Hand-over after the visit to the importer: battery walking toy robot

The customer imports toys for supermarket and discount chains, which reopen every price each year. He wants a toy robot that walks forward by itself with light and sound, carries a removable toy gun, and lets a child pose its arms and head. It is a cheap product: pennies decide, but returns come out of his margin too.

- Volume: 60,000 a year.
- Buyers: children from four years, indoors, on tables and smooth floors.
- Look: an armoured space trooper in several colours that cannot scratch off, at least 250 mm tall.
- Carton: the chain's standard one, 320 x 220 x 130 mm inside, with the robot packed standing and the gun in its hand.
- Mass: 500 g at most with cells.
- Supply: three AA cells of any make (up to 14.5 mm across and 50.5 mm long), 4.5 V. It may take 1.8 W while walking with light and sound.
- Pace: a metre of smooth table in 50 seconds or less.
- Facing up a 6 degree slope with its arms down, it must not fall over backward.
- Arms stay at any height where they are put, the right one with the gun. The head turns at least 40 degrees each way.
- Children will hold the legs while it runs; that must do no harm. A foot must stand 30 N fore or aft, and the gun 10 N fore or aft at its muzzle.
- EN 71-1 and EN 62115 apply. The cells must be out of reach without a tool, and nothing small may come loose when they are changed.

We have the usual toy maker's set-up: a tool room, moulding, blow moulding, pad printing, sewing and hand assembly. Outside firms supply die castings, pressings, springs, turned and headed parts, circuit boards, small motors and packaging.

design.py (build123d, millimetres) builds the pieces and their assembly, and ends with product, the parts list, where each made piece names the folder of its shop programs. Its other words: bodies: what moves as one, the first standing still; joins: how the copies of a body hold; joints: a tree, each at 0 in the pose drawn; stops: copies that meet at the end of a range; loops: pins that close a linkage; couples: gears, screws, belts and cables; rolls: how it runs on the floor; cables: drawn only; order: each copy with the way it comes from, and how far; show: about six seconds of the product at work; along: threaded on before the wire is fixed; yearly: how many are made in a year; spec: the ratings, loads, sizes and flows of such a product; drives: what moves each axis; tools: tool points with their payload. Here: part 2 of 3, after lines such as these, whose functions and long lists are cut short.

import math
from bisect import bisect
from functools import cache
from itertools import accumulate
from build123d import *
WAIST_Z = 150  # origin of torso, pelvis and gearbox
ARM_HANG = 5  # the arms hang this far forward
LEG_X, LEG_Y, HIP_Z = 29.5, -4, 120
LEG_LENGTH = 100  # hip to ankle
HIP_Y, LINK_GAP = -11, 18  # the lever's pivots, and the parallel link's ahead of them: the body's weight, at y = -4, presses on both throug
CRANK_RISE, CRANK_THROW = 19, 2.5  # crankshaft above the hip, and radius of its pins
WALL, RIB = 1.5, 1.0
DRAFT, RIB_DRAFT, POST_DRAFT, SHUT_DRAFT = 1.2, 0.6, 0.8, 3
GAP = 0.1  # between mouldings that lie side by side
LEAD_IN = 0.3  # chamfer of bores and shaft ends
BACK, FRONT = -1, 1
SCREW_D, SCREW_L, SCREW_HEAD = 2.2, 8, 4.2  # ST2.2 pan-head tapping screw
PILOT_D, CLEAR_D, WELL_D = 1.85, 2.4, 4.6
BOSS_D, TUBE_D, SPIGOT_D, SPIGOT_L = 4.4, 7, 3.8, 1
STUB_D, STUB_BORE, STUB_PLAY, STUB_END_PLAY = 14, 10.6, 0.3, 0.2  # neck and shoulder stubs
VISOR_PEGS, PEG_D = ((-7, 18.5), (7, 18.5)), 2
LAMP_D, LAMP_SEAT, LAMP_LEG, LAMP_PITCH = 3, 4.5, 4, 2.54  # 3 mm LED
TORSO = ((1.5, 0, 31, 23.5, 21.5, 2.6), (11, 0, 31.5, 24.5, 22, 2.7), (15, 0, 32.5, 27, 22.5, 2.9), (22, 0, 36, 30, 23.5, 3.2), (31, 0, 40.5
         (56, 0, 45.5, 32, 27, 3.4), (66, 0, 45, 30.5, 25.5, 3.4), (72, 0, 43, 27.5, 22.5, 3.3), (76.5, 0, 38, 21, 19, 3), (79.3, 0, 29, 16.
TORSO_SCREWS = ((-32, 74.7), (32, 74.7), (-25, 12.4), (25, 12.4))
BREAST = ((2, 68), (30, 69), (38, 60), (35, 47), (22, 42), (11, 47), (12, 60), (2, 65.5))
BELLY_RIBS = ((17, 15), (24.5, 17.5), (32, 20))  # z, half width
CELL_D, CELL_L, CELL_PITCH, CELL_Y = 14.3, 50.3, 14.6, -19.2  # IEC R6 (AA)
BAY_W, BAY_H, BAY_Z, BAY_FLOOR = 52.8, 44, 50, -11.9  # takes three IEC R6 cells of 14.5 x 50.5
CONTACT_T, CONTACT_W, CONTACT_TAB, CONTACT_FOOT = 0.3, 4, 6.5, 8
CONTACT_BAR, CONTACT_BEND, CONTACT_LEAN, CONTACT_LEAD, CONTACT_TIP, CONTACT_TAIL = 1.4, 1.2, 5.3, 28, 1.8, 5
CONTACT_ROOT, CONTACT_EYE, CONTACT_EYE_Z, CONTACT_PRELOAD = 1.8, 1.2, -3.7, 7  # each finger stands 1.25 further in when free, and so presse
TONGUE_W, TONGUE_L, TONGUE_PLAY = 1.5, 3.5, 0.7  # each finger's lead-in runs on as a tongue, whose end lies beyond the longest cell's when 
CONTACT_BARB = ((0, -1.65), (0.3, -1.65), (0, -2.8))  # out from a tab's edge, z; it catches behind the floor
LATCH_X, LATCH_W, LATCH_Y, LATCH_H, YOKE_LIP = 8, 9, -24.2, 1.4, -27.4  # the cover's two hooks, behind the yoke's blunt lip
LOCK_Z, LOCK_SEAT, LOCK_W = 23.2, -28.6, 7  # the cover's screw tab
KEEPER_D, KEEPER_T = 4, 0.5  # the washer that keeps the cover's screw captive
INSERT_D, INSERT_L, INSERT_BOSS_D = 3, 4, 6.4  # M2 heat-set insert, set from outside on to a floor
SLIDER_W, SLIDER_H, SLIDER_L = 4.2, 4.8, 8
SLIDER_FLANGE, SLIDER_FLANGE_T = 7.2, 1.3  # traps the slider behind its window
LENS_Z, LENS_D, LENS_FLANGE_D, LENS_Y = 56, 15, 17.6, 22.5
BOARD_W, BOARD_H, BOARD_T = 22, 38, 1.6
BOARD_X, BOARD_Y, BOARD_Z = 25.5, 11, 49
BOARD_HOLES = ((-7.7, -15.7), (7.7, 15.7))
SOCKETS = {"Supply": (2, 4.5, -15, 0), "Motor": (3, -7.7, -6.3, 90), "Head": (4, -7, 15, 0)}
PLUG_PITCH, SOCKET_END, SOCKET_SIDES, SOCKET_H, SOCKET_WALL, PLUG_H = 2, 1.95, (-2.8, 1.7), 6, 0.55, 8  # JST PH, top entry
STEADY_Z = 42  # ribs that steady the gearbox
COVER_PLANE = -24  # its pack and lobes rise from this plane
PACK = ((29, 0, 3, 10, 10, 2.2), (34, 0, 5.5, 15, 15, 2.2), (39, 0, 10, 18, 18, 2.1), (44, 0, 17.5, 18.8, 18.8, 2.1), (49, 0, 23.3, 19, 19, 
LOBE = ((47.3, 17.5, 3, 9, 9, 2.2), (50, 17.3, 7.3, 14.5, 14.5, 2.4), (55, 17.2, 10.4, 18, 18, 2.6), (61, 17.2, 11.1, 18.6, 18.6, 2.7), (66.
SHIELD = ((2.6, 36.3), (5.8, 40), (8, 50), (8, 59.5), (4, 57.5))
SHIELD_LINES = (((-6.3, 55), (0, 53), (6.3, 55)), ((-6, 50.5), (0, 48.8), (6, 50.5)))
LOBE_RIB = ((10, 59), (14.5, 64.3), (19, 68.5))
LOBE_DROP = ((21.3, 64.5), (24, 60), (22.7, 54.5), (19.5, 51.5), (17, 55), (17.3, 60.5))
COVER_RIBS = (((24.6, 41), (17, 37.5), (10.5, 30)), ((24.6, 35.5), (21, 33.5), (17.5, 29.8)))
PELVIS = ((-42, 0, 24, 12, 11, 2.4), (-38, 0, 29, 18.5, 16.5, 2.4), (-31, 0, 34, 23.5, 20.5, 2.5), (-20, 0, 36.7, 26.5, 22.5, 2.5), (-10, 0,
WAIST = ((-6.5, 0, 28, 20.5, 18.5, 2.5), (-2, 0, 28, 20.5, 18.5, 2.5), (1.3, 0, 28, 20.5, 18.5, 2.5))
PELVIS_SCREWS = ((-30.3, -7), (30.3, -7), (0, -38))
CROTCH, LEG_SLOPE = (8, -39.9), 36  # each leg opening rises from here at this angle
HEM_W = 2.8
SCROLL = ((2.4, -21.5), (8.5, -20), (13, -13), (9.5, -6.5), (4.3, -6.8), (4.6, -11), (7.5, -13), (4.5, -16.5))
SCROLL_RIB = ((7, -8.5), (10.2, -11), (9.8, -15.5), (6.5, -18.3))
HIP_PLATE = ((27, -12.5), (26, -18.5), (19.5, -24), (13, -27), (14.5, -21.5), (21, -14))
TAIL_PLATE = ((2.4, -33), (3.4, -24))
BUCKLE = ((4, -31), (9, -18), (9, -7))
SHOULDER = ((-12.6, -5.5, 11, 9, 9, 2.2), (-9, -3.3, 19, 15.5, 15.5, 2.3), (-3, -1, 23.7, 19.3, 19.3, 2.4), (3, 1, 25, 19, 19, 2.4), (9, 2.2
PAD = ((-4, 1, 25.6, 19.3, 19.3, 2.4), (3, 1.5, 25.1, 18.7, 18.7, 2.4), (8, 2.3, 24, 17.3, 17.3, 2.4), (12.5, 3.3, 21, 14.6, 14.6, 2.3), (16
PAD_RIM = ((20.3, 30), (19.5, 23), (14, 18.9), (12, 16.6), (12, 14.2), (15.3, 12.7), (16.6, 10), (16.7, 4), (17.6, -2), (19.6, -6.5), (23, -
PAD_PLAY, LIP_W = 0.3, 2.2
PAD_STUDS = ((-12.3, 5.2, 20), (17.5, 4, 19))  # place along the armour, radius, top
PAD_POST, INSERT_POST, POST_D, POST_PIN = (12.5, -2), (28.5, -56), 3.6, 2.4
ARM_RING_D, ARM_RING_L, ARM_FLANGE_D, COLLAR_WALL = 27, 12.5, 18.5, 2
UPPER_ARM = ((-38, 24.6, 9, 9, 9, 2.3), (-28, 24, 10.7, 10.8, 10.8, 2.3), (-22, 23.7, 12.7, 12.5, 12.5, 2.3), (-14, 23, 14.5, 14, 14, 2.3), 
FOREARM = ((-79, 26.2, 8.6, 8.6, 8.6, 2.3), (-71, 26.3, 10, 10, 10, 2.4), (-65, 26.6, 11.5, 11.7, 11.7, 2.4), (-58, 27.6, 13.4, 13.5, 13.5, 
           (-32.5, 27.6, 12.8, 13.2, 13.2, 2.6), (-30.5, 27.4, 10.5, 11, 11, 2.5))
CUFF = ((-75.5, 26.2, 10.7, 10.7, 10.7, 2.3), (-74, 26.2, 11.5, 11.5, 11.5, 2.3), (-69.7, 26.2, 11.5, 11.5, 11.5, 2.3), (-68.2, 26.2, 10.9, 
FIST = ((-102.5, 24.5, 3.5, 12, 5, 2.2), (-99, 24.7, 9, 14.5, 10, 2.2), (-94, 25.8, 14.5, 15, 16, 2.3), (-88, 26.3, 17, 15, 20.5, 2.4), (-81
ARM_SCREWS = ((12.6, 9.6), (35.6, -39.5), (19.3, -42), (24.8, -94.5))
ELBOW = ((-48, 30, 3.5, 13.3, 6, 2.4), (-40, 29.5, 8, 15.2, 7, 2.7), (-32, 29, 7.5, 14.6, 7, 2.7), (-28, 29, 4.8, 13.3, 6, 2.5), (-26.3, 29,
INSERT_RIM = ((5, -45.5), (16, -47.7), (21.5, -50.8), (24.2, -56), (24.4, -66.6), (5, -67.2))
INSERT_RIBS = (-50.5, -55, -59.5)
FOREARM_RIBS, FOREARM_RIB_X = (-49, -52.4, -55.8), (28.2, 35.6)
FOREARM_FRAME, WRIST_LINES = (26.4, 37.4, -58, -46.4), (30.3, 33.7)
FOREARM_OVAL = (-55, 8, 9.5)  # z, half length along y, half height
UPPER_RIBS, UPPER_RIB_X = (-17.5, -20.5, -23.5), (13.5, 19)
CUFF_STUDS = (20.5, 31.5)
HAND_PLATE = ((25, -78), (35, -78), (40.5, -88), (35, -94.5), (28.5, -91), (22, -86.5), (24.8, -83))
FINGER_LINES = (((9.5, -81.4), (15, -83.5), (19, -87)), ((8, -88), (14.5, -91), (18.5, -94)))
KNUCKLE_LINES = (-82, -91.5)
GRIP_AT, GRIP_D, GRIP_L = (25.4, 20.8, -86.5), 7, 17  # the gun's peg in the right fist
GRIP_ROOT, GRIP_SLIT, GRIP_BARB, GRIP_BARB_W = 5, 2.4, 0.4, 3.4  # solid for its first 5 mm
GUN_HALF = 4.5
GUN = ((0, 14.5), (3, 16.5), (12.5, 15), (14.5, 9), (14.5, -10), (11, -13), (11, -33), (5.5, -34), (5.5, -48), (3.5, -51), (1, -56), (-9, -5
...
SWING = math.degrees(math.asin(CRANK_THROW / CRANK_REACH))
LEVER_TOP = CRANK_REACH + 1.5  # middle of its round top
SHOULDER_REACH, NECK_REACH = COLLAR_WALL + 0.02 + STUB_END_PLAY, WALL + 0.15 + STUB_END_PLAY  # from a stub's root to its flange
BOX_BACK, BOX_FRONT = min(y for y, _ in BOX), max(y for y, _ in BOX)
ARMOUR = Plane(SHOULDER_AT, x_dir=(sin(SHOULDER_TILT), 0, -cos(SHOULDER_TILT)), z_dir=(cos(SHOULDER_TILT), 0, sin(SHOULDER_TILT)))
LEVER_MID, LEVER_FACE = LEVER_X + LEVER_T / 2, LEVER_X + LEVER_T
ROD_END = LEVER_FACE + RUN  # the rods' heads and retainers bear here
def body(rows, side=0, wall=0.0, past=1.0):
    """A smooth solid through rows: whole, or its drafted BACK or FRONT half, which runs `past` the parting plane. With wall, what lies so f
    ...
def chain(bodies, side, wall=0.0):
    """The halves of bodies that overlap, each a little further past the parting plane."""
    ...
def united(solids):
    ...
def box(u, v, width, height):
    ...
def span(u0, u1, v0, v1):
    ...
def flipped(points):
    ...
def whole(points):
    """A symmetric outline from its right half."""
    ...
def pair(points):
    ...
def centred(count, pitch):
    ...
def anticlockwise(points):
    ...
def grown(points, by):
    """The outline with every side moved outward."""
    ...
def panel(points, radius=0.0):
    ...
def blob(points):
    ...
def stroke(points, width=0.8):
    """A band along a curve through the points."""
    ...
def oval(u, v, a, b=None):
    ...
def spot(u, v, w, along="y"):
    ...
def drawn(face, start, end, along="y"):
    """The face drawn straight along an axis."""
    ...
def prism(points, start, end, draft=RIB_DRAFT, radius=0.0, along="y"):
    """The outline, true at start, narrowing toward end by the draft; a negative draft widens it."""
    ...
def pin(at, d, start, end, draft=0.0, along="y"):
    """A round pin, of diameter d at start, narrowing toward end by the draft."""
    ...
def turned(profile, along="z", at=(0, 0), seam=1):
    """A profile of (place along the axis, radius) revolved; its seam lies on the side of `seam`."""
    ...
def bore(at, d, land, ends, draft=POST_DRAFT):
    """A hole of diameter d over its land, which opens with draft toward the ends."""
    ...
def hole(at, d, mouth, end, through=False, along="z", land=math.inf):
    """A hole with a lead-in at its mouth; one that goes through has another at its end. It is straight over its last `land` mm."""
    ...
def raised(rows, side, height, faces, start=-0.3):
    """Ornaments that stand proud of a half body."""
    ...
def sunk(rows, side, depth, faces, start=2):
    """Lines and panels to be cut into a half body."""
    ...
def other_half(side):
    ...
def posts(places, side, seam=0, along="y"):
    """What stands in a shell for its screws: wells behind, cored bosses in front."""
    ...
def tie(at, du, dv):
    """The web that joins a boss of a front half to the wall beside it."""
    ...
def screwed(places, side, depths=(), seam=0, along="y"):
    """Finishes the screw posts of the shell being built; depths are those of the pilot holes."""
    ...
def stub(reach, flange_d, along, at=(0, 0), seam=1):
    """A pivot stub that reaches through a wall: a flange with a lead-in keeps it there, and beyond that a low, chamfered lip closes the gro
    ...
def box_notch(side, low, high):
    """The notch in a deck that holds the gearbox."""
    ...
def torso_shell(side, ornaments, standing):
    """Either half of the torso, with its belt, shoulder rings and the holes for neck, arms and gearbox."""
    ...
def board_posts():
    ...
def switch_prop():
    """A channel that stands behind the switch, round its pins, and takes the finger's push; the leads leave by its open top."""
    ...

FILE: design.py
def make_torso_front():
    fork = [(-BOX_HALF - 2.6, 7), (-BOX_HALF - 2 * GAP, 7), (-BOX_HALF - GAP, BOX_FRONT + GAP), (BOX_HALF + GAP, BOX_FRONT + GAP), (BOX_HALF + 2 * GAP, 7), (BOX_HALF + 2.6, 7), (BOX_HALF + 3, 35), (-BOX_HALF - 3, 35)]
    standing = [prism(box(0, STEADY_Z, 40, 1.2), 6, 36, -RIB_DRAFT) & prism(fork, STEADY_Z - 3, STEADY_Z + 3, 0, along="z"),
                pin((0, LENS_Z), LENS_FLANGE_D + 2.6, LENS_Y, 35, -RIB_DRAFT), *[pin(at, BOSS_D, BOARD_Y, 35, -POST_DRAFT) for at in board_posts()], *[tie(at, 0, 1) for at in TORSO_SCREWS[:2]]]
    ornaments = [(1.1, [panel(p, 1.2) for p in pair(BREAST)]), (0.7, [panel(box(0, z, 2 * half, 5.5), 1.5) for z, half in BELLY_RIBS] + [oval(0, LENS_Z, LENS_D / 2 + 2)])]
    with BuildPart() as torso:
        add(torso_shell(FRONT, ornaments, standing))
        add(switch_prop() & body(TORSO, FRONT, WALL / 2).fuse(other_half(FRONT).translate((0, 1, 0))))
        add(turned([(20, 0), (20, LENS_FLANGE_D / 2 + GAP), (LENS_Y + 2.5, LENS_FLANGE_D / 2 + GAP), (LENS_Y + 2.5, LENS_D / 2 + GAP), (30, LENS_D / 2 + GAP), (30, 0)], "y", (0, LENS_Z)), mode=Mode.SUBTRACT)
        add([pin(at, PILOT_D, BOARD_Y - 1, BOARD_Y + depth, RIB_DRAFT) for at, depth in zip(board_posts(), (12, 9.5))], mode=Mode.SUBTRACT)
    return torso.part


def make_chest_lens():
    """Along z from the back of its flange."""
    r, flange = LENS_D / 2, LENS_FLANGE_D / 2
    with BuildPart() as lens:
        with BuildSketch(Plane.XZ):
            with BuildLine():
                Polyline((r - 0.1, 4.5), (r, 1.5), (flange, 1.5), (flange, 0), (r - WALL, 0), (r - WALL - 0.1, 3.6))
                RadiusArc((r - WALL - 0.1, 3.6), (LAMP_D / 2 + RIB + 0.05, 4.9), -12)
                Polyline((LAMP_D / 2 + RIB + 0.05, 4.9), (LAMP_D / 2 + RIB, 0), ((LAMP_D + GAP) / 2, 0), ((LAMP_D + GAP) / 2, LAMP_SEAT + 0.5), (0, LAMP_SEAT + 0.5), (0, 6.8))
                TangentArc((0, 6.8), (r - 0.1, 4.5), tangent=(1, 0))
            make_face()
        revolve(axis=Axis.Z)
    return lens.part


def cover_pack(wall=0.0):
    """The pack and its two lobes."""
    pack, lobe = (Pos(0, COVER_PLANE, 0) * solid for solid in chain((PACK, LOBE), BACK, wall))
    return [pack, lobe, lobe.mirror(Plane.YZ)]


def make_battery_cover():
    top, shift = BAY_Z + BAY_H / 2, Pos(0, COVER_PLANE, 0)
    with BuildPart() as cover:
        add(body(TORSO, BACK, -0.5))
        add(raised(TORSO, BACK, 1.2, [stroke(p, 1.4) for line in COVER_RIBS for p in pair(line)], 10))
        add(cover_pack())
        relief = shift * raised(LOBE, BACK, 0.6, [stroke(LOBE_RIB, 1.4), blob(LOBE_DROP)], 6)
        add([relief, relief.mirror(Plane.YZ)])
        add(shift * raised(PACK, BACK, 1.5, [panel(whole([*SHIELD, (0, 56.8)]), 0.6)], 8))
        add(shift * sunk(PACK, BACK, -0.9, [stroke(line) for line in SHIELD_LINES]), mode=Mode.SUBTRACT)
        ribs = [prism(box(way * CELL_L / 3, BAY_Z - 0.5, RIB, BAY_H - 5), CELL_Y - CELL_D / 2 - 0.4, -46, -RIB_DRAFT) for way in (-1, 1)]  # they keep the cells down
        add([room.cut(*ribs) for room in (body(TORSO, BACK, WALL - 0.5), united(cover_pack(WALL)) & prism(box(0, BAY_Z, BAY_W - 2, BAY_H), -20, -50))], mode=Mode.SUBTRACT)
        add(body(TORSO, BACK, -0.7, 1.5) - prism(box(0, BAY_Z, BAY_W, BAY_H), -15, -50, 0), mode=Mode.SUBTRACT)
        add(prism(span(-LOCK_W / 2, LOCK_W / 2, LOCK_Z - LOCK_W / 2, BAY_Z - BAY_H / 2 + 0.6), LOCK_SEAT, -35.5, RIB_DRAFT, 1))
        add(turned([(-28, 0), (-28, KEEPER_D / 2 + GAP), (LOCK_SEAT - KEEPER_T, KEEPER_D / 2 + GAP), (LOCK_SEAT - KEEPER_T, 1.1),
                    (LOCK_SEAT - 2, 1.1), (LOCK_SEAT - 2, 2.3), (-40, 2.4), (-40, 0)], "y", (0, LOCK_Z)), mode=Mode.SUBTRACT)
        hook = [(-27.6, top - 1.1), (LATCH_Y + 0.4, top - 1.1), (LATCH_Y + 1.3, top), (LATCH_Y + 1.3, top + LATCH_H), (LATCH_Y + RUN, top + LATCH_H), (LATCH_Y + RUN, top), (-27.6, top)]
        add([prism(hook, way * LATCH_X - LATCH_W / 2, way * LATCH_X + LATCH_W / 2, 0, along="x") for way in (-1, 1)])
    return cover.part


def make_switch_slider():
    """Along z from its open end."""
    with BuildPart() as slider:
        add(prism(box(0, 0, SLIDER_W, SLIDER_H), 0, SLIDER_L, 1, 0.6, "z"))
        add(prism(box(0, 0, SLIDER_W + 0.2, SLIDER_FLANGE), 0, SLIDER_FLANGE_T, 1, 0.6, "z"))
        add(prism(box(0, 0, KNOB_W - GRIP, KNOB_H - GRIP), -1, KNOB_L - 0.3, 0, along="z"), mode=Mode.SUBTRACT)
        add([prism(box(x, 0, 0.6, SLIDER_H + 1), SLIDER_L - 0.3, SLIDER_L + 1, 0, along="z") for x in centred(2, 1.5)], mode=Mode.SUBTRACT)
    return slider.part


# ================================================================ pelvis
def leg_line(x, rise=0.0):
    return x, CROTCH[1] + rise / cos(LEG_SLOPE) + (x - CROTCH[0]) * tan(LEG_SLOPE)


def leg_openings(side, rise=0.0):
    corner = [(CROTCH[0] - 1, -50), leg_line(CROTCH[0], rise), leg_line(45, rise), (45, -50)]
    return [prism(p, -side * 3, side * 35, -RIB_DRAFT) for p in pair(corner)]


def pelvis_shell(side, ornaments, ties):
    hems = [panel(p) for p in pair([leg_line(6, -1), leg_line(42, -1), leg_line(42, HEM_W), leg_line(6, HEM_W)])]
    cradle = [(-BOX_HALF - 1.5, 4), (-BOX_HALF - 2 * GAP, 4), (-BOX_HALF - GAP, 0), (BOX_HALF + GAP, 0), (BOX_HALF + 2 * GAP, 4), (BOX_HALF + 1.5, 4), (BOX_HALF + 2, -20), (-BOX_HALF - 2, -20)]
    wall = (BOX_BACK if side == BACK else BOX_FRONT) + side * GAP
    rib = prism(box(0, -17, 40, RIB), wall - side * 5, side * 36, -RIB_DRAFT) & prism([(x, wall - side * y) for x, y in cradle], -20, -14, 0, along="z")
    lean = CRANK_LEAN + side * SWING
    reach, low = HIP_Y + LEVER_TOP * sin(lean) + side * (LEVER_TOP_W / 2 + STOP_GAP), HIP_Z - WAIST_Z + LEVER_TOP * cos(lean) - 0.5
    stops = [prism(p, reach, side * 36, -RIB_DRAFT) for p in pair(span(LEVER_MID - 0.6, LEVER_MID + 0.6, low, 1))]
    with BuildPart() as shell:
        add(chain((PELVIS, WAIST), side))
        add(raised(PELVIS, side, 0.7, hems))
        for height, faces in ornaments:
            add(raised(PELVIS, side, height, faces, 6 + height))
        add(united(chain((PELVIS, WAIST), side, WALL)).cut(*posts(PELVIS_SCREWS, side), rib, *stops, *ties), mode=Mode.SUBTRACT)
        add([other_half(side), *leg_openings(side), box_notch(side, -1.2, 3)], mode=Mode.SUBTRACT)
        screwed(PELVIS_SCREWS, side, (7.5, 7.5, 11))
    return shell.part


def make_pelvis_back():
    x, z = PELVIS_SCREWS[1]
    guides = [prism(p, 2, -30, -RIB_DRAFT) for p in pair(span(LEVER_FACE + GUIDE_GAP, x - 2.8, z - 1, z + 1))]
    return pelvis_shell(BACK, [(0.45, [*[blob(p) for points in (SCROLL, HIP_PLATE) for p in pair(points)], panel(whole(TAIL_PLATE), 1)]), (0.85, [stroke(p, 1.2) for p in pair(SCROLL_RIB)])], guides)


def make_pelvis_front():
    return pelvis_shell(FRONT, [(0.45, [*[blob(p) for p in pair(HIP_PLATE)], panel(whole(BUCKLE), 1.5)])], [tie(PELVIS_SCREWS[2], 0, -1)])


# ================================================================ arms
def pad_side(less=0.0):
    """The outline of all that lies beyond the pad's rim."""
    return grown([*PAD_RIM, (60, 30)], -less)


def insert_side(less=0.0):
    return grown(INSERT_RIM, -less)


def arm_openings(side):
    return [prism(points, -side * 3, side * 24, RIB_DRAFT) for points in (pad_side(), insert_side())]


def arm_ring(inside, side):
    r, lip = ARM_RING_D / 2 - inside, STUB_D / 2 - 1.5 * inside
    return turned([(inside, 0), (inside, lip), (inside + (r - 0.8 - lip) * tan(2), r - 0.8), (inside + 1, r), (ARM_RING_L + inside / 2, r), (ARM_RING_L + inside / 2, 0)], "x", seam=-side)


def arm_bodies(side, wall=0.0):
    return [ARMOUR * body(SHOULDER, side, wall, 1.6), *chain((UPPER_ARM, FOREARM, FIST, ELBOW), side, wall), arm_ring(wall, side)]


def grip_socket(more=0.0):
    return pin(GRIP_AT[::2], GRIP_D + 2 * more, GRIP_AT[1] - GRIP_L - (0 if more else 0.5), 30, -POST_DRAFT)


def side_relief(rows, side, height, faces):
    """Ornaments that stand proud of a half body's outer side, across its seam."""
    return body(rows, side, -height, 0.8) & Compound([drawn(face, 30, 50, "x") for face in faces])


@cache
def arm_shell(side, socket=False):
    """Either half of the right arm with its fist; the pad and the insert close its two openings."""
    hangers = (PAD_POST, INSERT_POST)
    standing = [pin(at, POST_D if side == BACK else POST_PIN + 2 * RIB, side * (WALL / 2 + GAP), side * 30, -POST_DRAFT) for at in hangers]
    if socket:
        standing += [grip_socket(1.3), prism(span(GRIP_AT[0] - 1.6, GRIP_AT[0] + 1, ARM_SCREWS[3][1] + 1, GRIP_AT[2] - 4), GRIP_AT[1] - GRIP_L + 0.5, 30, -RIB_DRAFT)]
    z, long, high = FOREARM_OVAL
    with BuildPart() as shell:
        for solid in arm_bodies(side):
            add(solid)
        add(ARMOUR * body(SHOULDER, side, -0.7, 1.6) & prism(pad_side(-LIP_W - 0.1), -side * 0.3, side * 30))  # the lip round the pad
        add(ARMOUR * (prism(span(12, 40, 6, 20), -25, 25, 0) - body(PAD, side, -1.4, 4)), mode=Mode.SUBTRACT)  # blunts the lip's lower edge
        add(body(CUFF, side, 0, 1.45))
        add(raised(UPPER_ARM, side, 0.6, [panel(span(*UPPER_RIB_X, z - 0.8, z + 0.8), 0.6) for z in UPPER_RIBS], 2))
        add(raised(CUFF, side, 0.6, [oval(x, -71.8, 1.3) for x in CUFF_STUDS], 3))
        add(raised(FOREARM, side, 0.6, [panel(span(*FOREARM_RIB_X, z - 0.9, z + 0.9), 0.6) for z in FOREARM_RIBS], 3))
        add(side_relief(FOREARM, side, 0.5, [oval(0, z, high, long).rotate(Axis((0, z, 0), (0, 0, 1)), 90)]))
        add(side_relief(FOREARM, side, 1, [oval(0, z + rise, long - 2 - abs(rise) / 4, 1) for rise in centred(3, 4)]))
        add(side_relief(UPPER_ARM, side, 0.7, [oval(0, rib, 5, 0.9) for rib in UPPER_RIBS[1:]]))
        add(sunk(FIST, side, 0.45, [stroke(line, 1) for line in FINGER_LINES] if side == BACK else [panel(span(13, 39, z - 0.5, z + 0.5)) for z in KNUCKLE_LINES]), mode=Mode.SUBTRACT)
        if side == BACK:
            add(raised(FIST, side, 0.6, [panel(HAND_PLATE, 0.6)], 2))
            frame = panel(span(*FOREARM_FRAME), 1.5) - panel(grown(span(*FOREARM_FRAME), -0.8), 0.7)
            add(sunk(FOREARM, side, 0.35, [frame.face(), *[panel(span(x - 0.4, x + 0.4, -65.5, FOREARM_FRAME[2] - 1)) for x in WRIST_LINES]]), mode=Mode.SUBTRACT)
        add(stub(SHOULDER_REACH, ARM_FLANGE_D, "x", seam=-side))
        room = united([*arm_bodies(side, WALL), turned([(-9, 0), (-9, STUB_BORE / 2), (4, STUB_BORE / 2), (4, 0)], "x", seam=-side)])
        add(room.cut(*posts(ARM_SCREWS, side), *standing), mode=Mode.SUBTRACT)
        add([other_half(side), *arm_openings(side)], mode=Mode.SUBTRACT)
        screwed(ARM_SCREWS, side, (13, 9, 9, 11))
        if side == BACK:
            add([pin(at, POST_PIN - GAP, -WALL, 2.5) for at in hangers])
        else:
            add([pin(at, POST_PIN + 0.05, 0, 10, POST_DRAFT) for at in hangers] + [grip_socket()] * socket, mode=Mode.SUBTRACT)
    return shell.part


def left(piece):
    with BuildPart() as other:
        add(piece)
        mirror(about=Plane.YZ, mode=Mode.REPLACE)
    return other.part


def make_right_arm_back():
    return arm_shell(BACK)


def make_right_arm_front():
    return arm_shell(FRONT, True)


def make_left_arm_back():
    return left(arm_shell(BACK))


def make_left_arm_front():
    return left(arm_shell(FRONT))


def studs(wall=0.0):
    """The two round studs on a pad, along z."""
    dome = lambda r, top: [(top - 0.55 * r * (1 - sin(a)), r * cos(a) * (a < 90)) for a in (0, 22, 45, 68, 90)]
    return [turned([(9, 0), (9, r - wall + 0.2), *dome(r - wall, top - wall)], at=(x, 0)) for x, r, top in PAD_STUDS]


def off_armour(solid):
    """From the arm's frame to the pad's, whose z runs out along the armour."""
    return ARMOUR.location.inverse() * solid


def pad_hole():
    return tuple(ARMOUR.to_local_coords(spot(*PAD_POST, 0)))[::2]


def make_shoulder_pad():
    eye = pad_hole()
    with BuildPart() as pad:
        add(body(PAD))
        add(studs())
        add(body(PAD, 0, WALL).fuse(studs(WALL)[0]), mode=Mode.SUBTRACT)
        add(off_armour(prism(pad_side(PAD_PLAY), -30, 30, 0)), mode=Mode.INTERSECT)
        add(prism(box(eye[0], 0, 7, WALL), eye[1] - 3.4, 22, -RIB_DRAFT, along="z") - (pin((0, 0), 80, 8, 30, 0, "z") - body(PAD, 0, WALL / 2)))
        add(pin(eye, POST_PIN, -3, 3), mode=Mode.SUBTRACT)
    return pad.part


def make_forearm_insert():
    x, z = INSERT_POST
    with BuildPart() as insert:
        add(body(FOREARM, 0, 0.3))
        add(body(FOREARM, 0, -0.8) & Compound([prism(box(0, rib, 18, 2), 22, 8, 1, 0.7, "x") for rib in INSERT_RIBS]))
        add(body(FOREARM, 0, WALL + 0.3), mode=Mode.SUBTRACT)
        add(prism(insert_side(PAD_PLAY), -30, 30, 0), mode=Mode.INTERSECT)
        add(prism(box(0, z, WALL, 7), x + 3.4, 8, -RIB_DRAFT, along="x") & body(FOREARM, 0, WALL / 2 + 0.3))
        add(pin(INSERT_POST, POST_PIN, -3, 3), mode=Mode.SUBTRACT)
    return insert.part


# ================================================================ gun
def gun_rounds(side, wall=0.0):
    """Barrel, sight and foregrip."""
    rod = lambda a, b, d: [(a + wall, 0), (a + wall + 0.25, d / 2 - wall), (b - wall - 0.25, d / 2 - wall), (b - wall, 0)]
    return [turned(rod(BARREL[1], -50, BARREL[2]), at=(BARREL[0], 0), seam=-side), turned(rod(*SCOPE[1:]), at=(SCOPE[0], 0), seam=-side), turned(rod(FOREGRIP[1], -3, FOREGRIP[2]), "x", (0, FOREGRIP[0]), -side)]


def gun_slit():
    return Rot(0, -ARM_HANG, 0) * prism(span(-30, -GRIP_ROOT, -GRIP_SLIT / 2, GRIP_SLIT / 2), -6, 6, 0, 1, "z")


def gun_peg():
    """A stout peg that ends in two prongs, whose barbs spring out behind the fist's socket. The slit lies in the gun's own plane, so a push on the muzzle meets the prongs edgewise; a side push only swivels the gun."""
    r, end = (GRIP_D + GRIP) / 2, -GRIP_L - 0.3
    peg = turned([(1.2, 0), (1.2, r + (1.2 - end) * tan(POST_DRAFT)), (end, r), (end - 0.5, r), (end - 2.2, r - 0.7), (end - 2.2, 0)], "x")
    barbs = turned([(end, 0), (end, r + GRIP_BARB), (end - 0.5, r + GRIP_BARB), (end - 2, r - 0.7), (end - 2, 0)], "x") & prism(box(0, 0, 50, 10), -GRIP_BARB_W / 2, GRIP_BARB_W / 2, 0, along="z")
    return Rot(0, -ARM_HANG, 0) * peg.fuse(barbs) - gun_slit()


def gun_shell(side):
    mount = span(12, SCOPE[0] - 2.6, -9, 1)
    with BuildPart() as shell:
        add(prism(GUN, -side * 0.5, side * GUN_HALF, 2, 0))
        add([*gun_rounds(side), prism(mount, -side * 0.7, side * 1.5, 2), gun_peg()])
        add([prism(p, side * (GUN_HALF - 0.4), side * (GUN_HALF + 1), 0, 0.6) for p in GUN_PANELS], mode=Mode.SUBTRACT)
        room = prism(grown(GUN, -WALL), -side, side * (GUN_HALF - WALL), 2).fuse(*gun_rounds(side, WALL))
        add(room.cut(*[pin(at, PEG_D + 2 * RIB, -side * 2, side * 5) for at in GUN_PINS]), mode=Mode.SUBTRACT)
        add(other_half(side), mode=Mode.SUBTRACT)
        if side == FRONT:
            add([pin(at, PEG_D, -1, 2.8) for at in GUN_PINS], mode=Mode.SUBTRACT)
        else:
            add([pin(at, PEG_D - GAP, -1, 2.4) for at in GUN_PINS])
    return shell.part


def make_gun_outer():
    return gun_shell(BACK)


def make_gun_inner():
    return gun_shell(FRONT)


# ================================================================ legs
def leg_notches(side):
    """Where lever and link leave the leg, above and below."""
    inner, outer, (y, z) = LEVER_X - LEG_X, LEVER_FACE - LEG_X, HIP_NOTCH[side == FRONT]
    hip = prism(span(-25, outer + SPINE_OUT[1][1] + 0.3, z, 15), y, -side * 3, -RIB_DRAFT)
    corner = prism([(y - side * 2.5, z - 0.3), (y + side, z - 0.3), (y + side, z + 3.2)], -30, 5, 0, along="x")
    return [hip - corner, prism(span(inner - 0.4, outer + 0.4, SHIN[0][0] - 2, SHIN[0][0] + 3), SHIN_NOTCH[side == FRONT], -side * 3, -RIB_DRAFT)]


def leg_bodies(side, wall):
    return chain((THIGH, SHIN, KNEE), side, wall) + [body(KNEE_CAP, side, wall + 0.3, -9)] * (side == FRONT)

@cache
def leg_shell(side):
    """Either half of the right leg; ribs clamp the lever by its two pegs."""
    inner, outer, (z, long, high) = LEVER_X - LEG_X - GAP / 2, LEVER_FACE - LEG_X + GAP / 2, OVAL
    spine = side * (SPINE_T + GAP) / 2
    ribs = [prism(box(outer + RIB / 2 + 0.15, peg, RIB, 10), spine, side * 30, -RIB_DRAFT) for peg in LEVER_PEGS]
    if side == BACK:
        ribs += [prism(box(inner - RIB / 2 - 0.1, peg, RIB, 9), spine, -30, -RIB_DRAFT) for peg in LEVER_PEGS]
    with BuildPart() as shell:
        for solid in chain((THIGH, SHIN, KNEE), side):
            add(solid)
        add(body(SHIN, side, -0.6, 0.8) & drawn(oval(0, z, high, long).rotate(Axis((0, z, 0), (0, 0, 1)), 90), -30, 30, "x"))
        add(body(SHIN, side, -1.2, 0.8) & Compound([drawn(oval(0, z + rise, 8.5 - abs(rise) / 3, 1.1), -29, 29, "x") for rise in centred(OVAL_RIBS, OVAL_RIB_PITCH)]))
        add(sunk(THIGH, side, 0.3, [stroke(line) for line in THIGH_LINES[side == FRONT:]]), mode=Mode.SUBTRACT)
        if side == BACK:
            roll_z, roll_y, r, half = KNEE_ROLL
            add(raised(SHIN, side, 0.5, [panel(CALF_TONGUE, 2)], 3))
            add(sunk(SHIN, side, 0.45, [(panel(CALF_PANEL, 3) - panel(CALF_TAB, 0.6)).face(), *map(stroke, CALF_LINES)]), mode=Mode.SUBTRACT)
            roll = prism(box(0, roll_z, 2 * half, 2 * r + 0.4), -5, roll_y - r, 2, r)
            add(roll.fillet(r - 0.4, roll.faces().sort_by(Axis.Y)[0].edges()))
        else:
            add(raised(SHIN, side, 0.7, [panel(SHIN_PLATE, 2)], 3))
            add(body(KNEE_CAP, side, 0, -8))
        room = united(leg_bodies(side, WALL))
        add(room.cut(*posts(LEG_SCREWS, side), *ribs), mode=Mode.SUBTRACT)
        add([other_half(side), *leg_notches(side)], mode=Mode.SUBTRACT)
        add([turned([(outer - 0.2, 0), (outer - 0.2, LEVER_PEG_D / 2), (outer + 3, LEVER_PEG_D / 2), (outer + 3, 0)], "x", (0, peg), -side) for peg in LEVER_PEGS], mode=Mode.SUBTRACT)
        screwed(LEG_SCREWS, side, (13, 17.5))
    return shell.part


def make_right_leg_back():
    return leg_shell(BACK)


def make_right_leg_front():
    return leg_shell(FRONT)


def make_left_leg_back():
    return left(leg_shell(BACK))


def make_left_leg_front():
    return left(leg_shell(FRONT))


# ================================================================ feet
def foot_body(wall=0.0, rows=FOOT):
    return Pos(0, FOOT_Y, 0) * body(rows, 0, wall)


def foot_skin(wall=0.0):
    """The upper's outside, or what lies so far inside it, with the slope of its top."""
    top = FOOT[-1][0] - wall
    return foot_body(wall) - prism([(-10, top + 10 * tan(FOOT_SLOPE)), (40, top - 40 * tan(FOOT_SLOPE)), (40, 40), (-10, 40)], -30, 30, 0, along="x")


def sole_side(more=0.0):
    """All that belongs to the sole: the plate and the toe cap."""
    return prism([(-50, -5), (60, -5), (60, TOE_TOP + more), (TOE_FROM + 3 - more, TOE_TOP + more), (TOE_FROM - more, SOLE_TOP), (-50, SOLE_TOP)], -40, 40, 0, along="x")


def cheek_line():
    """The joint between the sole's cheeks and the upper's ribs: it runs just over the axles and the ankle pins."""
    low, high = (WHEEL_D + PIN_D) / 2 + GAP / 2, ANKLE_Z + (PIN_D + PIVOT_RUN) / 2
    return [(-26, low), (HIP_Y - 5.2, low), (HIP_Y - 4.2, high), (HIP_Y + LINK_GAP + 4.5, high), (HIP_Y + LINK_GAP + 6, low), (27, low)]


def foot_opening():
    return span(-CHEEK_X + 0.6, CHEEK_X - 0.6, HIP_Y - 5.5, HIP_Y + LINK_GAP + 5)


def make_foot_upper():
    line, (y, z, r) = cheek_line(), ANKLE_DISC
    above = prism([(-45, line[0][1]), *line[1:], (27.5, 40), (-45, 40)], -20, 20, 0, along="x")
    ribs = [prism(box(way * (CHEEK_X + CHEEK_T / 2), 0, RIB, 100), 10, 40, -RIB_DRAFT, along="z") & above for way in (-1, 1)]
    bosses = [pin(at, BOSS_D - 0.1, FOOT_SEAM, 40, -POST_DRAFT, "z") for at in FOOT_SCREWS]
    wave = Face(Wire([Edge.make_spline([Vector(p) for p in whole(HEEL_WAVE[::-1])[4::-1][:-1] + flipped(HEEL_WAVE[::-1])]), *Wire.make_polygon([(-17.5, 8), (-18, 0), (18, 0), (17.5, 8)], close=False).edges()]))
    with BuildPart() as foot:
        add(foot_skin())
        add(foot_body(-0.25) & prism(span(-30, 30, -40, -17), 0, HEEL_TOP, 0, along="z"))
        add(foot_body(-0.45) & prism(span(-30, 30, -40, TOE_FROM + 5), 0, WELT_TOP, 0, along="z"))
        add(foot_body(-0.65) & drawn(wave, -15, -40))
        add(foot_body(-1.2) & prism(HEEL_TAB, 20, FOOT[-1][0] - 0.3, 1, 0.8, "z"))
        add(foot_body(-0.55) & Compound([prism(p, 20, FOOT[-1][0] - 0.5, 1, 0.5, "z") for p in pair(HEEL_FACET)]))
        add(foot_body(-2) & prism(INSTEP, 15, 30.5, 1, 1.5, "z"))
        add(foot_body(-0.22) & drawn(oval(y, z, r), -30, 30, "x"))
        add(foot_skin(WALL).cut(*ribs, *bosses), mode=Mode.SUBTRACT)
        add([sole_side(GAP), prism(foot_opening(), 25, 35, 0, 2, "z")], mode=Mode.SUBTRACT)
        screwed(FOOT_SCREWS, FRONT, (15, 15), FOOT_SEAM, "z")
    return foot.part


def wheel_wells():
    return [span(0.3 - CHEEK_X, CHEEK_X - 0.3, y - 7.2, y + RATCHET_TIP + 2) for y in WHEEL_Y]


def catch_windows():
    """Under each catch, for the blade that moulds it."""
    return [prism(span(ratchet_span()[0] - 0.3, CHEEK_X + 0.3, y + RATCHET_TIP - 0.3, y + RATCHET_TIP + 2.5), 0, WHEEL_D / 2, RIB_DRAFT, along="z") for y in WHEEL_Y]


def make_sole():
    line, axle_z = cheek_line(), WHEEL_D / 2
    below = prism([(line[0][0] - 1, 2), *line, (line[-1][0] + 5, line[-1][1]), (line[-1][0] + 6, 2)], -20, 20, 0, along="x")
    nose, near = RATCHET_TIP + 0.3, ratchet_span()[0]
    with BuildPart() as sole:
        add(foot_body() & sole_side())
        add([foot_body(0, TOE_ROOM)], mode=Mode.SUBTRACT)
        add(prism(SKID, -SKID_W / 2, SKID_W / 2, 0, along="x"))
        add([prism(box(way * (CHEEK_X + CHEEK_T / 2 + 0.1), 0, CHEEK_T + 0.2, 70), 2, 25, RIB_DRAFT, along="z") & below for way in (-1, 1)])
        add([pin(at, TUBE_D, FOOT_SEAM, 2, -POST_DRAFT, "z") for at in FOOT_SCREWS])
        add([prism(well, 0, SOLE_TOP + 0.01, 0, along="z") for well in wheel_wells()], mode=Mode.SUBTRACT)
        # Ahead of each wheel a catch reaches into the ratchet's teeth when the axle has rolled forward in its slots.
        add([prism([(y + nose, 2), (y + nose + 3.6, 2), (y + nose + 3.4, axle_z + 1.6), (y + nose + 1.4, axle_z + 1.6), (y + nose, axle_z + 0.6)], near + 0.3, CHEEK_X + 0.8, 0, along="x") for y in WHEEL_Y])
        add(catch_windows(), mode=Mode.SUBTRACT)
        add([prism(span(y - (PIN_D + GAP) / 2, y + (PIN_D + GAP) / 2 + WHEEL_FLOAT, axle_z - (PIN_D + GAP) / 2 - PIN_PLAY, axle_z + 3), -14, 14, 0, along="x") for y in WHEEL_Y], mode=Mode.SUBTRACT)
        for y, _ in ROD_AT:
            r, top = (PIN_D + PIVOT_RUN) / 2, line[2][1] - ANKLE_Z
            mouth = whole([(r, 0), (r, top - LEAD_IN), (r + 1, top + 1 - LEAD_IN)])
            add([pin((y, ANKLE_Z), 2 * r, -13, 13, 0, "x"), prism([(y + u, ANKLE_Z + v) for u, v in mouth], -13, 13, 0, along="x")], mode=Mode.SUBTRACT)
        screwed(FOOT_SCREWS, BACK, seam=FOOT_SEAM, along="z")
    return sole.part


def ratchet_span():
    return CHEEK_X - 0.7 - RATCHET_W, CHEEK_X - 0.7


def make_wheel():
    """Along z, which runs across the foot: rim for the tyre, web, hub and ratchet."""
    near, far = ratchet_span()
    rim, hub, start, step = WHEEL_D / 2 - TYRE_T, PIN_D / 2 + 1.2, 0.45 - CHEEK_X, 360 / RATCHET_TEETH
    teeth = [(r * cos(a), r * sin(a)) for k in range(RATCHET_TEETH) for r, a in ((RATCHET_TIP, k * step + 89), (RATCHET_ROOT, k * step + 89), (RATCHET_TIP, (k + 0.9) * step + 89))]
    with BuildPart() as wheel:
        add(turned([(start, 0), (start, rim), (near, rim + 0.22), (near, 0)]))
        add(prism(teeth, near, far, 0, along="z"))
        hollow = [(start - 1, 0), (start - 1, rim - 1.1), (near - WALL, rim - 1.33), (near - WALL, hub), (PIN_KNURL[0], hub), (PIN_KNURL[0], 0)]
        add([turned(hollow), turned([(far + 1, 0), (far + 1, rim - 1.3), (near, rim - 1.4), (near, hub + 0.05), (PIN_COLLAR[1], hub), (PIN_COLLAR[1], 0)])], mode=Mode.SUBTRACT)
        add(hole((0, 0), PIN_D - GRIP, PIN_COLLAR[1], 0), mode=Mode.SUBTRACT)
    return wheel.part


def make_tyre():
    """As moulded; it is stretched on to the rim."""
    with BuildPart() as tyre:
        Cylinder(WHEEL_D / 2, TYRE_W - 0.2, align=(Align.CENTER, Align.CENTER, Align.MAX))
        chamfer(tyre.edges().filter_by(GeomType.CIRCLE), 0.4)
        Cylinder(WHEEL_D / 2 - TYRE_T - TYRE_STRETCH / 2, 3 * TYRE_W, mode=Mode.SUBTRACT)
    return tyre.part


# ================================================================ gearbox; its halves lie with x along the robot's y, and part at y = 0
def gearbox_half(side):
    inner, shafts = BOX_HALF - WALL, {CROWN_AT: (GEAR_END + 0.12, 0.12), SECOND_AT: (GEAR_END, THIRD_WHEEL[1] + 0.7), THIRD_AT: (THIRD_WHEEL[0] - 0.3, OUTPUT_WHEEL[1] + 0.7)}
    # The crown gear's thrust holds it on its left boss, so its end play lies on the right.
    faces = {at: -ends[side == BACK] + side * RUN for at, ends in shafts.items()}
    bosses = [pin(at, GEAR_HUB_D, face, side * 12, -RIB_DRAFT) for at, face in faces.items()]
    bosses += [pin(CRANK_AT, ROD_D + 3, side * (CLUTCH_END + RUN), side * 12, -RIB_DRAFT), *[pin(at, POD_D - 0.4, side * CLUTCH_END, side * 12, -RIB_DRAFT) for at in ROD_AT]]
    cradles = [prism(box(MOTOR_Y, MOTOR_Z + z, 30, 1.2), -side * 2, side * 12, -RIB_DRAFT) for z in (-0.74, 4, MOTOR_BODY - MOTOR_CAP - 2)]
    cradles += [prism(box(MOTOR_Y, MOTOR_Z + MOTOR_BODY + 0.74, 9.5, 1.2), -side * 2, side * 12, -RIB_DRAFT)]
    ties = [tie(BOX_SCREWS[1], -1, 0), tie(BOX_SCREWS[2], 0, 1)] * (side == FRONT)
    can = pin((MOTOR_Y, 0), MOTOR_D + RUN, MOTOR_Z, MOTOR_Z + MOTOR_BODY, 0, "z") & prism(box(MOTOR_Y, 0, 30, MOTOR_FLATS + RUN), 0, 70, 0, along="z")
    with BuildPart() as half:
        add(prism(BOX, -side * 0.5, side * BOX_HALF, 0.8, 3))
        add([prism(box(0, z, 14, 1.4), side * (BOX_HALF - 0.5), side * (BOX_HALF + 1.6), 1) for z in (-1.13, 3.92)])  # beads above and below the two decks
        add([pin(at, POD_D, side * (BOX_HALF - 0.5), side * POD_END, POST_DRAFT) for at in ROD_AT])
        add(prism(box(HIP_Y + LINK_GAP / 2, ROD_AT[0][1], LINK_GAP, 2), side * (BOX_HALF - 0.5), side * (POD_END - 0.3)))
        add(prism(grown(BOX, -WALL), -side, side * inner, 0.8, 3 - WALL).cut(*bosses, *cradles, *posts(BOX_SCREWS, side), *ties), mode=Mode.SUBTRACT)
        add([other_half(side), can, pin((MOTOR_Y, 0), MOTOR_BOSS + RUN, MOTOR_Z - 1.7, MOTOR_Z + MOTOR_BODY + 1.7, 0, "z")], mode=Mode.SUBTRACT)
        # The gear shafts are pressed to the floors of the right half's deep seats, and so stand square; the left half slips over their ends.
        add([hole(at, SHAFT_D + SEAT_FIT[side], face, side * SHAFT_L / 2 + RUN * (side == FRONT), along="y", land=SEAT_L) for at, face in faces.items()], mode=Mode.SUBTRACT)
        add([hole(CRANK_AT, ROD_D + GEAR_RUN, side * (CLUTCH_END + RUN), side * 12, along="y"), *[hole(at, ROD_D + PIVOT_RUN, side * CLUTCH_END, side * POD_END, True, "y", SEAT_L) for at in ROD_AT]], mode=Mode.SUBTRACT)
        add(lead_notches(side), mode=Mode.SUBTRACT)
        screwed(BOX_SCREWS, side, (9, 9, 9))
    return half.part


def lead_notches(side):
    return [prism(box(MOTOR_Y + way * 7, 63, 2, 6), side * 1.2, -side, 0) for way in (-1, 1)]


def make_gearbox_right():
    return gearbox_half(BACK)


def make_gearbox_left():
    return gearbox_half(FRONT)


def involute(teeth, shift, turn=0.0):
    """The outline of a spur gear with 20 degree flanks; a tooth points along the angle `turn`."""
    pitch = MODULE * teeth / 2
    base, tip, root = pitch * cos(20), pitch + MODULE * (1 + shift), pitch - MODULE * (1.25 - shift)
    roll = lambda r: math.sqrt(max(r * r / base**2 - 1, 0)) - math.acos(min(base / r, 1))
    half = lambda r: math.degrees((MODULE * (math.pi / 2 + 2 * shift * tan(20)) - BACKLASH / 2) / (2 * pitch) + roll(pitch) - roll(r))
    low, edges = max(base, root), []
    for k in range(teeth):
        at = lambda r, way, k=k: Vector(r * cos(turn + k * 360 / teeth + way * half(r)), r * sin(turn + k * 360 / teeth + way * half(r)))
        for way in (-1, 1):
            edges.append(Edge.make_three_point_arc(at(low, way), at((low + tip) / 2, way), at(tip, way)))
            if low > root:
                edges.append(Edge.make_line(at(root, way), at(low, way)))
        edges += [Edge.make_line(at(tip, -1), at(tip, 1)), Edge.make_line(at(root, 1), at(root, -1, k + 1))]
    face = Face(Wire(edges))
    return face if face.normal_at().Z > 0 else -face


# The gears lie along z, which is the robot's x; their x and y are its y and z. Each is turned to mesh.
def wheel_turn(stage, teeth):
    return STAGE_ANGLES[stage] + 180 / teeth


def compound_gear(teeth, stage, wheel, pinion, hub):
    """A wheel that the stage above drives, in one with the pinion that drives the stage below."""
    with BuildPart() as gear:
        extrude(involute(teeth, -SHIFT, wheel_turn(stage + 1, teeth)).moved(Pos(0, 0, wheel[0])), wheel[1] - wheel[0], (0, 0, 1))
        extrude(involute(SMALL_TEETH, SHIFT, STAGE_ANGLES[stage] + 180).moved(Pos(0, 0, wheel[1])), pinion - wheel[1], (0, 0, 1))
        add(turned([(wheel[0] - 1, GEAR_HUB_D / 2 + 0.5), (wheel[0] - 1, MODULE * teeth / 2 - 2), (wheel[1] - WALL, MODULE * teeth / 2 - 2), (wheel[1] - WALL, GEAR_HUB_D / 2 + 0.5)]), mode=Mode.SUBTRACT)
        add(pin((0, 0), GEAR_HUB_D, hub, wheel[0] + 0.5, 0, "z"))
        add(hole((0, 0), SHAFT_D + GEAR_RUN, pinion, -10), mode=Mode.SUBTRACT)
    return gear.part


def make_second_gear():
    return compound_gear(SECOND_TEETH, 1, SECOND_WHEEL, THIRD_WHEEL[1] + 0.7, GEAR_END)


def make_third_gear():
    return compound_gear(THIRD_TEETH, 0, THIRD_WHEEL, OUTPUT_WHEEL[1] + 0.7, THIRD_WHEEL[0] - 0.3)


def make_crown_gear():
    root, tip = CROWN_ROOT, CROWN_PITCH + 0.85 * MODULE
    with BuildPart() as gear:
        add(pin((0, 0), 2 * CROWN_RIM[1], CROWN_BACK, root, 0, "z"))
        tooth = prism([(-0.52, root), (0.52, root), (0.11, tip), (-0.11, tip)], CROWN_RIM[0], CROWN_RIM[1] - 0.1, 0, along="x")
        add([Rot(0, 0, 90 + (k + 0.5) * 360 / CROWN_TEETH) * tooth for k in range(CROWN_TEETH)])
        extrude(involute(SMALL_TEETH, SHIFT, STAGE_ANGLES[2] + 180).moved(Pos(0, 0, GEAR_END)), CROWN_BACK - GEAR_END, (0, 0, 1))
        add(pin((0, 0), GEAR_HUB_D, root, 0, 0, "z"))
        add(hole((0, 0), SHAFT_D + GEAR_RUN, 0, -10), mode=Mode.SUBTRACT)
    return gear.part


def make_pinion():
    with BuildPart() as pinion:
        extrude(involute(PINION_TEETH, PINION_SHIFT), PINION_L - 1.4, (0, 0, 1))
        add(pin((0, 0), 5.2, PINION_L - 1.4, PINION_L, 0, "z"))  # a thick collar keeps it from splitting
        add(hole((0, 0), SHAFT_D - GRIP, PINION_L, -1), mode=Mode.SUBTRACT)
    return pinion.part


def clutch_teeth():
    face = OUTPUT_WHEEL[1] + CLUTCH_H
    tooth = prism([(-0.3 - CLUTCH_H, face), (0.3 + CLUTCH_H, face), (0.3, face - CLUTCH_H), (-0.3, face - CLUTCH_H)], CLUTCH_RING[0] - 0.2, CLUTCH_D / 2 - 0.15, 0, along="x")
    return [Rot(0, 0, k * 360 / CLUTCH_TEETH) * tooth for k in range(CLUTCH_TEETH)]


def make_output_gear():
    start, end = OUTPUT_WHEEL
    with BuildPart() as gear:
        extrude(involute(OUTPUT_TEETH, -SHIFT, wheel_turn(0, OUTPUT_TEETH)).moved(Pos(0, 0, start)), end - start, (0, 0, 1))
        add(turned([(end, CLUTCH_RING[0]), (end, CLUTCH_RING[1]), (end + CLUTCH_H, CLUTCH_RING[1]), (end + CLUTCH_H, CLUTCH_RING[0])]))
        add(clutch_teeth(), mode=Mode.SUBTRACT)
        add([turned([(start - 1, 3.8), (start - 1, 7.4), (end - WALL, 7.4), (end - WALL, 3.8)]), hole((0, 0), CLUTCH_SHAFT_D + GEAR_RUN, end, -1)], mode=Mode.SUBTRACT)
    return gear.part


def make_clutch_hub():
    face = OUTPUT_WHEEL[1] + CLUTCH_H
    with BuildPart() as hub:
        add(turned([(face, 0), (face, CLUTCH_D / 2), (face + WALL, CLUTCH_D / 2), (face + WALL, 3.7), (CLUTCH_END, 3.6), (CLUTCH_END, 0)]))
        add(clutch_teeth())
        add(pin((0, 0), ROD_D - GRIP, 0, 10, 0, "z"), mode=Mode.SUBTRACT)
    return hub.part


def make_clutch_spring():
    with BuildPart() as spring:
        Cylinder(SPRING_D / 2, OUTPUT_WHEEL[0] - SPRING_FROM, align=(Align.CENTER, Align.CENTER, Align.MIN))
        Cylinder(SPRING_D / 2 - SPRING_WIRE, 30, mode=Mode.SUBTRACT)
    return spring.part


def wire_profile(d, start, end, collar=None):
    """(radius, z) round a pin with chamfered ends; collar is (diameter, from, to)."""
    r, edge = d / 2, LEAD_IN
    middle = [(r, collar[1]), (collar[0] / 2 - 0.2, collar[1]), (collar[0] / 2, collar[1] + 0.2), (collar[0] / 2, collar[2] - 0.2), (collar[0] / 2 - 0.2, collar[2]), (r, collar[2])] if collar else []
    foot = [(0, start), (r - edge, start), (r, start + edge)]
    return [*foot, *middle[:-1], (0, end)] if collar and collar[2] == end else [*foot, *middle, (r, end - edge), (r - edge, end), (0, end)]


def stepped(profile, d, start, end):
    """The same pin, with the diameter d between start and end."""
    before, after = [(r, z) for r, z in profile if z <= start][:-1], [(r, z) for r, z in profile if z > start]
    return [*before, (d / 2, start), (d / 2, end), (after[0][0], end), *after]


CRANKSHAFT = stepped(wire_profile(ROD_D, -CRANKSHAFT_L / 2, CRANKSHAFT_L / 2, (SPRING_D + 0.3, -CLUTCH_END, SPRING_FROM)), CLUTCH_SHAFT_D, SPRING_FROM, OUTPUT_WHEEL[1] + CLUTCH_H)
CRANK_SEAT = (BOX_HALF + 0.3, CRANKSHAFT_L / 2)  # the cranks are pressed on until the shaft's ends meet the floors of their bores
HIP_ROD = wire_profile(ROD_D, -ROD_END - ROD_TIP, ROD_END + ROD_HEAD_H, (ROD_HEAD_D, ROD_END, ROD_END + ROD_HEAD_H))
ROD_GROOVE = (-ROD_END - RETAINER_T - 0.05, -ROD_END)
GEAR_SHAFT = wire_profile(SHAFT_D, -SHAFT_L / 2, SHAFT_L / 2)
FOOT_PIN = wire_profile(PIN_D, -PIN_L / 2, PIN_L / 2, PIN_COLLAR)


def steel_pin(profile):
    with BuildPart() as part:
        with BuildSketch(Plane.XZ):
            Polygon(*profile, align=None)
        revolve(axis=Axis.Z)
    return part.part


def crank_flat(start, end, way=1):
    """What lies beyond the flat at the crankshaft's right (1) or left (-1) end."""
    return prism(span(-ROD_D, ROD_D, way * (ROD_D / 2 - CRANK_FLAT), way * ROD_D), way * start, way * end, 0, along="z")


def make_crankshaft():
    with BuildPart() as shaft:
        add(steel_pin(CRANKSHAFT))
        add([crank_flat(CRANK_SEAT[0], CRANK_SEAT[1] + 1, way) for way in (-1, 1)], mode=Mode.SUBTRACT)
    return shaft.part


def make_hip_rod():
    with BuildPart() as rod:
        add(steel_pin(HIP_ROD))
        add(turned(span(*ROD_GROOVE, RETAINER_GROOVE / 2, ROD_D)), mode=Mode.SUBTRACT)
    return rod.part


def make_gear_shaft():
    return steel_pin(GEAR_SHAFT)


def make_foot_pin():
    return steel_pin(FOOT_PIN)


# Cranks, levers and links lie along z, measured from the robot's middle; their y is up.
def make_crank():
    (start, floor), face = CRANK_SEAT, LEVER_X - 0.3
    with BuildPart() as crank:
        add(pin((0, 0), CRANK_HUB_D, start, face - WALL, -RIB_DRAFT, "z"))
        add(pin((0, 0), 2 * CRANK_THROW + CRANK_PIN_D + 0.6, face - WALL, face, 0, "z"))
        tip = pin((0, CRANK_THROW), CRANK_PIN_D, face, LEVER_FACE, RIB_DRAFT, "z")
        add(tip.chamfer(LEAD_IN, None, tip.edges().sort_by(Axis.Z)[-1:]))
        add([hole((0, 0), ROD_D - GRIP, start, floor) - crank_flat(start + LEAD_IN, floor + 1), pin((0, CRANK_THROW), 1.5, face + 1.5, LEVER_FACE + 1, -POST_DRAFT, "z")], mode=Mode.SUBTRACT)
    return crank.part


def bar_eyes():
    """Gives the bar being built its eyes. The hip's bears on a short land, so that a side pull doesn't bend the rod; the ankle's is pressed on its pin."""
    ankle, collar = (0, -LEG_LENGTH), LEG_X - PIN_COLLAR[1]
    add([pin((0, 0), EYE_D, LEVER_MID, end, POST_DRAFT, "z") for end in (POD_END + RUN, LEVER_FACE + 0.02)])
    add([pin(ankle, ANKLE_EYE_D, LEVER_MID, end, POST_DRAFT, "z") for end in (collar, LEG_X + CHEEK_X - 0.2)])
    add([bore((0, 0), ROD_D + PIVOT_RUN, (LEVER_X + 0.5, LEVER_FACE - 0.5), (15, 26), 2), bore(ankle, PIN_D - GRIP, (collar + 0.1, LEG_X - PIN_KNURL[0] - 1), (15, 45)),
         hole((0, 0), ROD_D + PIVOT_RUN, LEVER_FACE + 0.02, LEVER_FACE - 0.5), hole(ankle, PIN_D - GRIP, collar, collar + 1)], mode=Mode.SUBTRACT)


def lever_spine(profile, face, way):
    blade = prism(box(LEG_AHEAD, -30, SPINE_T, 120), face - way, face + way * 8, RIB_DRAFT, along="z")
    return blade & prism([(z, face + way * (height or -0.5)) for z, height in profile], LEG_AHEAD - SPINE_T, LEG_AHEAD + SPINE_T, 0, along="x")


def make_right_leg_lever():
    toward_crank = lambda reach: Locations((reach * sin(CRANK_LEAN), reach * cos(CRANK_LEAN)))
    peg_top = LEVER_FACE + max(height for _, height in SPINE_OUT) + 0.3
    with BuildPart() as lever:
        with BuildSketch(Plane.XY.offset(LEVER_X)):
            Polygon(*anticlockwise(LEVER), align=None)
            with toward_crank(LEVER_TOP - CRANK_THROW):
                SlotCenterToCenter(2 * CRANK_THROW, LEVER_TOP_W, rotation=90 - CRANK_LEAN)
            with toward_crank(CRANK_REACH):
                SlotCenterToCenter(2 * CRANK_THROW + 0.4, CRANK_PIN_D + PIN_PLAY, rotation=90 - CRANK_LEAN, mode=Mode.SUBTRACT)
        extrude(amount=LEVER_T)
        add([lever_spine(SPINE_OUT, LEVER_FACE, 1), lever_spine(SPINE_IN, LEVER_X, -1)])
        add([pin((LEG_AHEAD, y), LEVER_PEG_D - 0.02, LEVER_FACE, peg_top, POST_DRAFT, "z") for y in LEVER_PEGS])
        add([pin((LEG_AHEAD, y), LEVER_PEG_D - 3.4, LEVER_MID + 0.5, 35, -POST_DRAFT, "z") for y in LEVER_PEGS], mode=Mode.SUBTRACT)
        bar_eyes()
    return lever.part


def make_left_leg_lever():
    return left(make_right_leg_lever())


def make_leg_link():
    with BuildPart() as link:
        with BuildSketch(Plane.XY.offset(LEVER_MID - LINK_T / 2)):
            with Locations((0, -LEG_LENGTH / 2)):
                Rectangle(LINK_W, LEG_LENGTH)
        extrude(amount=LINK_T)
        bar_eyes()
    return link.part


# ================================================================ battery contacts: z rises from the trench's floor, x toward the cell, y along the bay's end
def finger_length():
    """The straight from the root bend to the crest that touches the cell's middle."""
    reach = CONTACT_X - CELL_L / 2
    arcs = (2 * CONTACT_BEND + CONTACT_T) * (1 - cos(CONTACT_LEAN))
    return (reach - arcs) / sin(CONTACT_LEAN)


def contact(places):
    with BuildPart() as strip:
        for y in places:
            with BuildSketch(Plane.XZ.offset(-y)):
                with BuildLine():
                    root = Line((-CONTACT_T / 2, CONTACT_BAR / 2), (-CONTACT_T / 2, CONTACT_ROOT))
                    bend = JernArc(root @ 1, root % 1, CONTACT_BEND + CONTACT_T / 2, -CONTACT_LEAN)
                    leaf = PolarLine(bend @ 1, finger_length(), direction=bend % 1)
                    crest = JernArc(leaf @ 1, leaf % 1, CONTACT_BEND + CONTACT_T / 2, CONTACT_LEAD)
                    tip = PolarLine(crest @ 1, CONTACT_TIP, direction=crest % 1)
                trace(line_width=CONTACT_T)
            extrude(amount=CONTACT_W / 2, both=True)
            with BuildSketch(Plane.XZ.offset(-y)):
                with BuildLine():
                    PolarLine(tip @ 1, TONGUE_L, direction=tip % 1)
                trace(line_width=CONTACT_T)
            extrude(amount=TONGUE_W / 2, both=True)
            edge = [(CONTACT_TAB / 2 + out, z) for out, z in ((0, 0.5), *CONTACT_BARB, (0, -CONTACT_TAIL))]
            add(prism([(y + u, z) for u, z in whole(edge)], -CONTACT_T, 0, 0, along="x"))
            add(pin((y, CONTACT_EYE_Z), CONTACT_EYE, -1, 1, 0, "x"), mode=Mode.SUBTRACT)  # the lead is soldered in this eye
        add(prism(span(places[0] - CONTACT_FOOT / 2, places[-1] + CONTACT_FOOT / 2, 0, CONTACT_BAR), -CONTACT_T, 0, 0, along="x"))
    return strip.part


def make_end_contact():
    return contact([0])


def make_bridge_contact():
    return contact(centred(2, CELL_PITCH))


def make_sound_board():
    with BuildPart() as board:
        with BuildSketch():
            Rectangle(BOARD_W, BOARD_H)
            with Locations(*BOARD_HOLES):
                Circle(CLEAR_D / 2, mode=Mode.SUBTRACT)
        extrude(amount=BOARD_T)
    return board.part


# ================================================================ bought parts
ON_TOP, BELOW = (Align.CENTER, Align.CENTER, Align.MIN), (Align.CENTER, Align.CENTER, Align.MAX)


def pan_screw(d, length, head, height, tip):
    with BuildPart() as screw:
        add(turned([(-length, 0), (-length, tip[0] / 2), (tip[1] - length, d / 2), (0, d / 2), (0, head / 2), (0.55 * height, head / 2), (height, head / 3), (height, 0)]))
        with Locations((0, 0, height)):
            Box(head * 0.5, 0.5, height, mode=Mode.SUBTRACT)
            Box(0.5, head * 0.5, height, mode=Mode.SUBTRACT)
    return screw.part


def make_screw():
    return pan_screw(SCREW_D, SCREW_L, SCREW_HEAD, 1.83, (0.4, 1.76))


def make_cover_screw():
    return pan_screw(2, 6, 4, 1.6, (1.5, 0.24))


def make_retaining_washer():
    with BuildPart() as washer:
        Cylinder(KEEPER_D / 2, KEEPER_T, align=ON_TOP)
        Cylinder(1, 3 * KEEPER_T, mode=Mode.SUBTRACT)
    return washer.part


def make_cover_insert():
    with BuildPart() as insert:
        Cylinder(INSERT_D / 2, INSERT_L, align=BELOW)
        Cylinder(1, 3 * INSERT_L, mode=Mode.SUBTRACT)
    return insert.part


def make_rod_retainer():
    """An E-clip, open toward +x."""
    with BuildPart() as clip:
        with BuildSketch():
            Circle(RETAINER_D / 2)
            Circle(RETAINER_GROOVE / 2, mode=Mode.SUBTRACT)
            with Locations((RETAINER_D / 2, 0)):
                Rectangle(RETAINER_D, 0.85 * RETAINER_GROOVE, mode=Mode.SUBTRACT)
        extrude(amount=RETAINER_T)
    return clip.part


def socket_outline(name):
    """From pin 1."""
    return span(-SOCKET_END, (SOCKETS[name][0] - 1) * PLUG_PITCH + SOCKET_END, *SOCKET_SIDES)
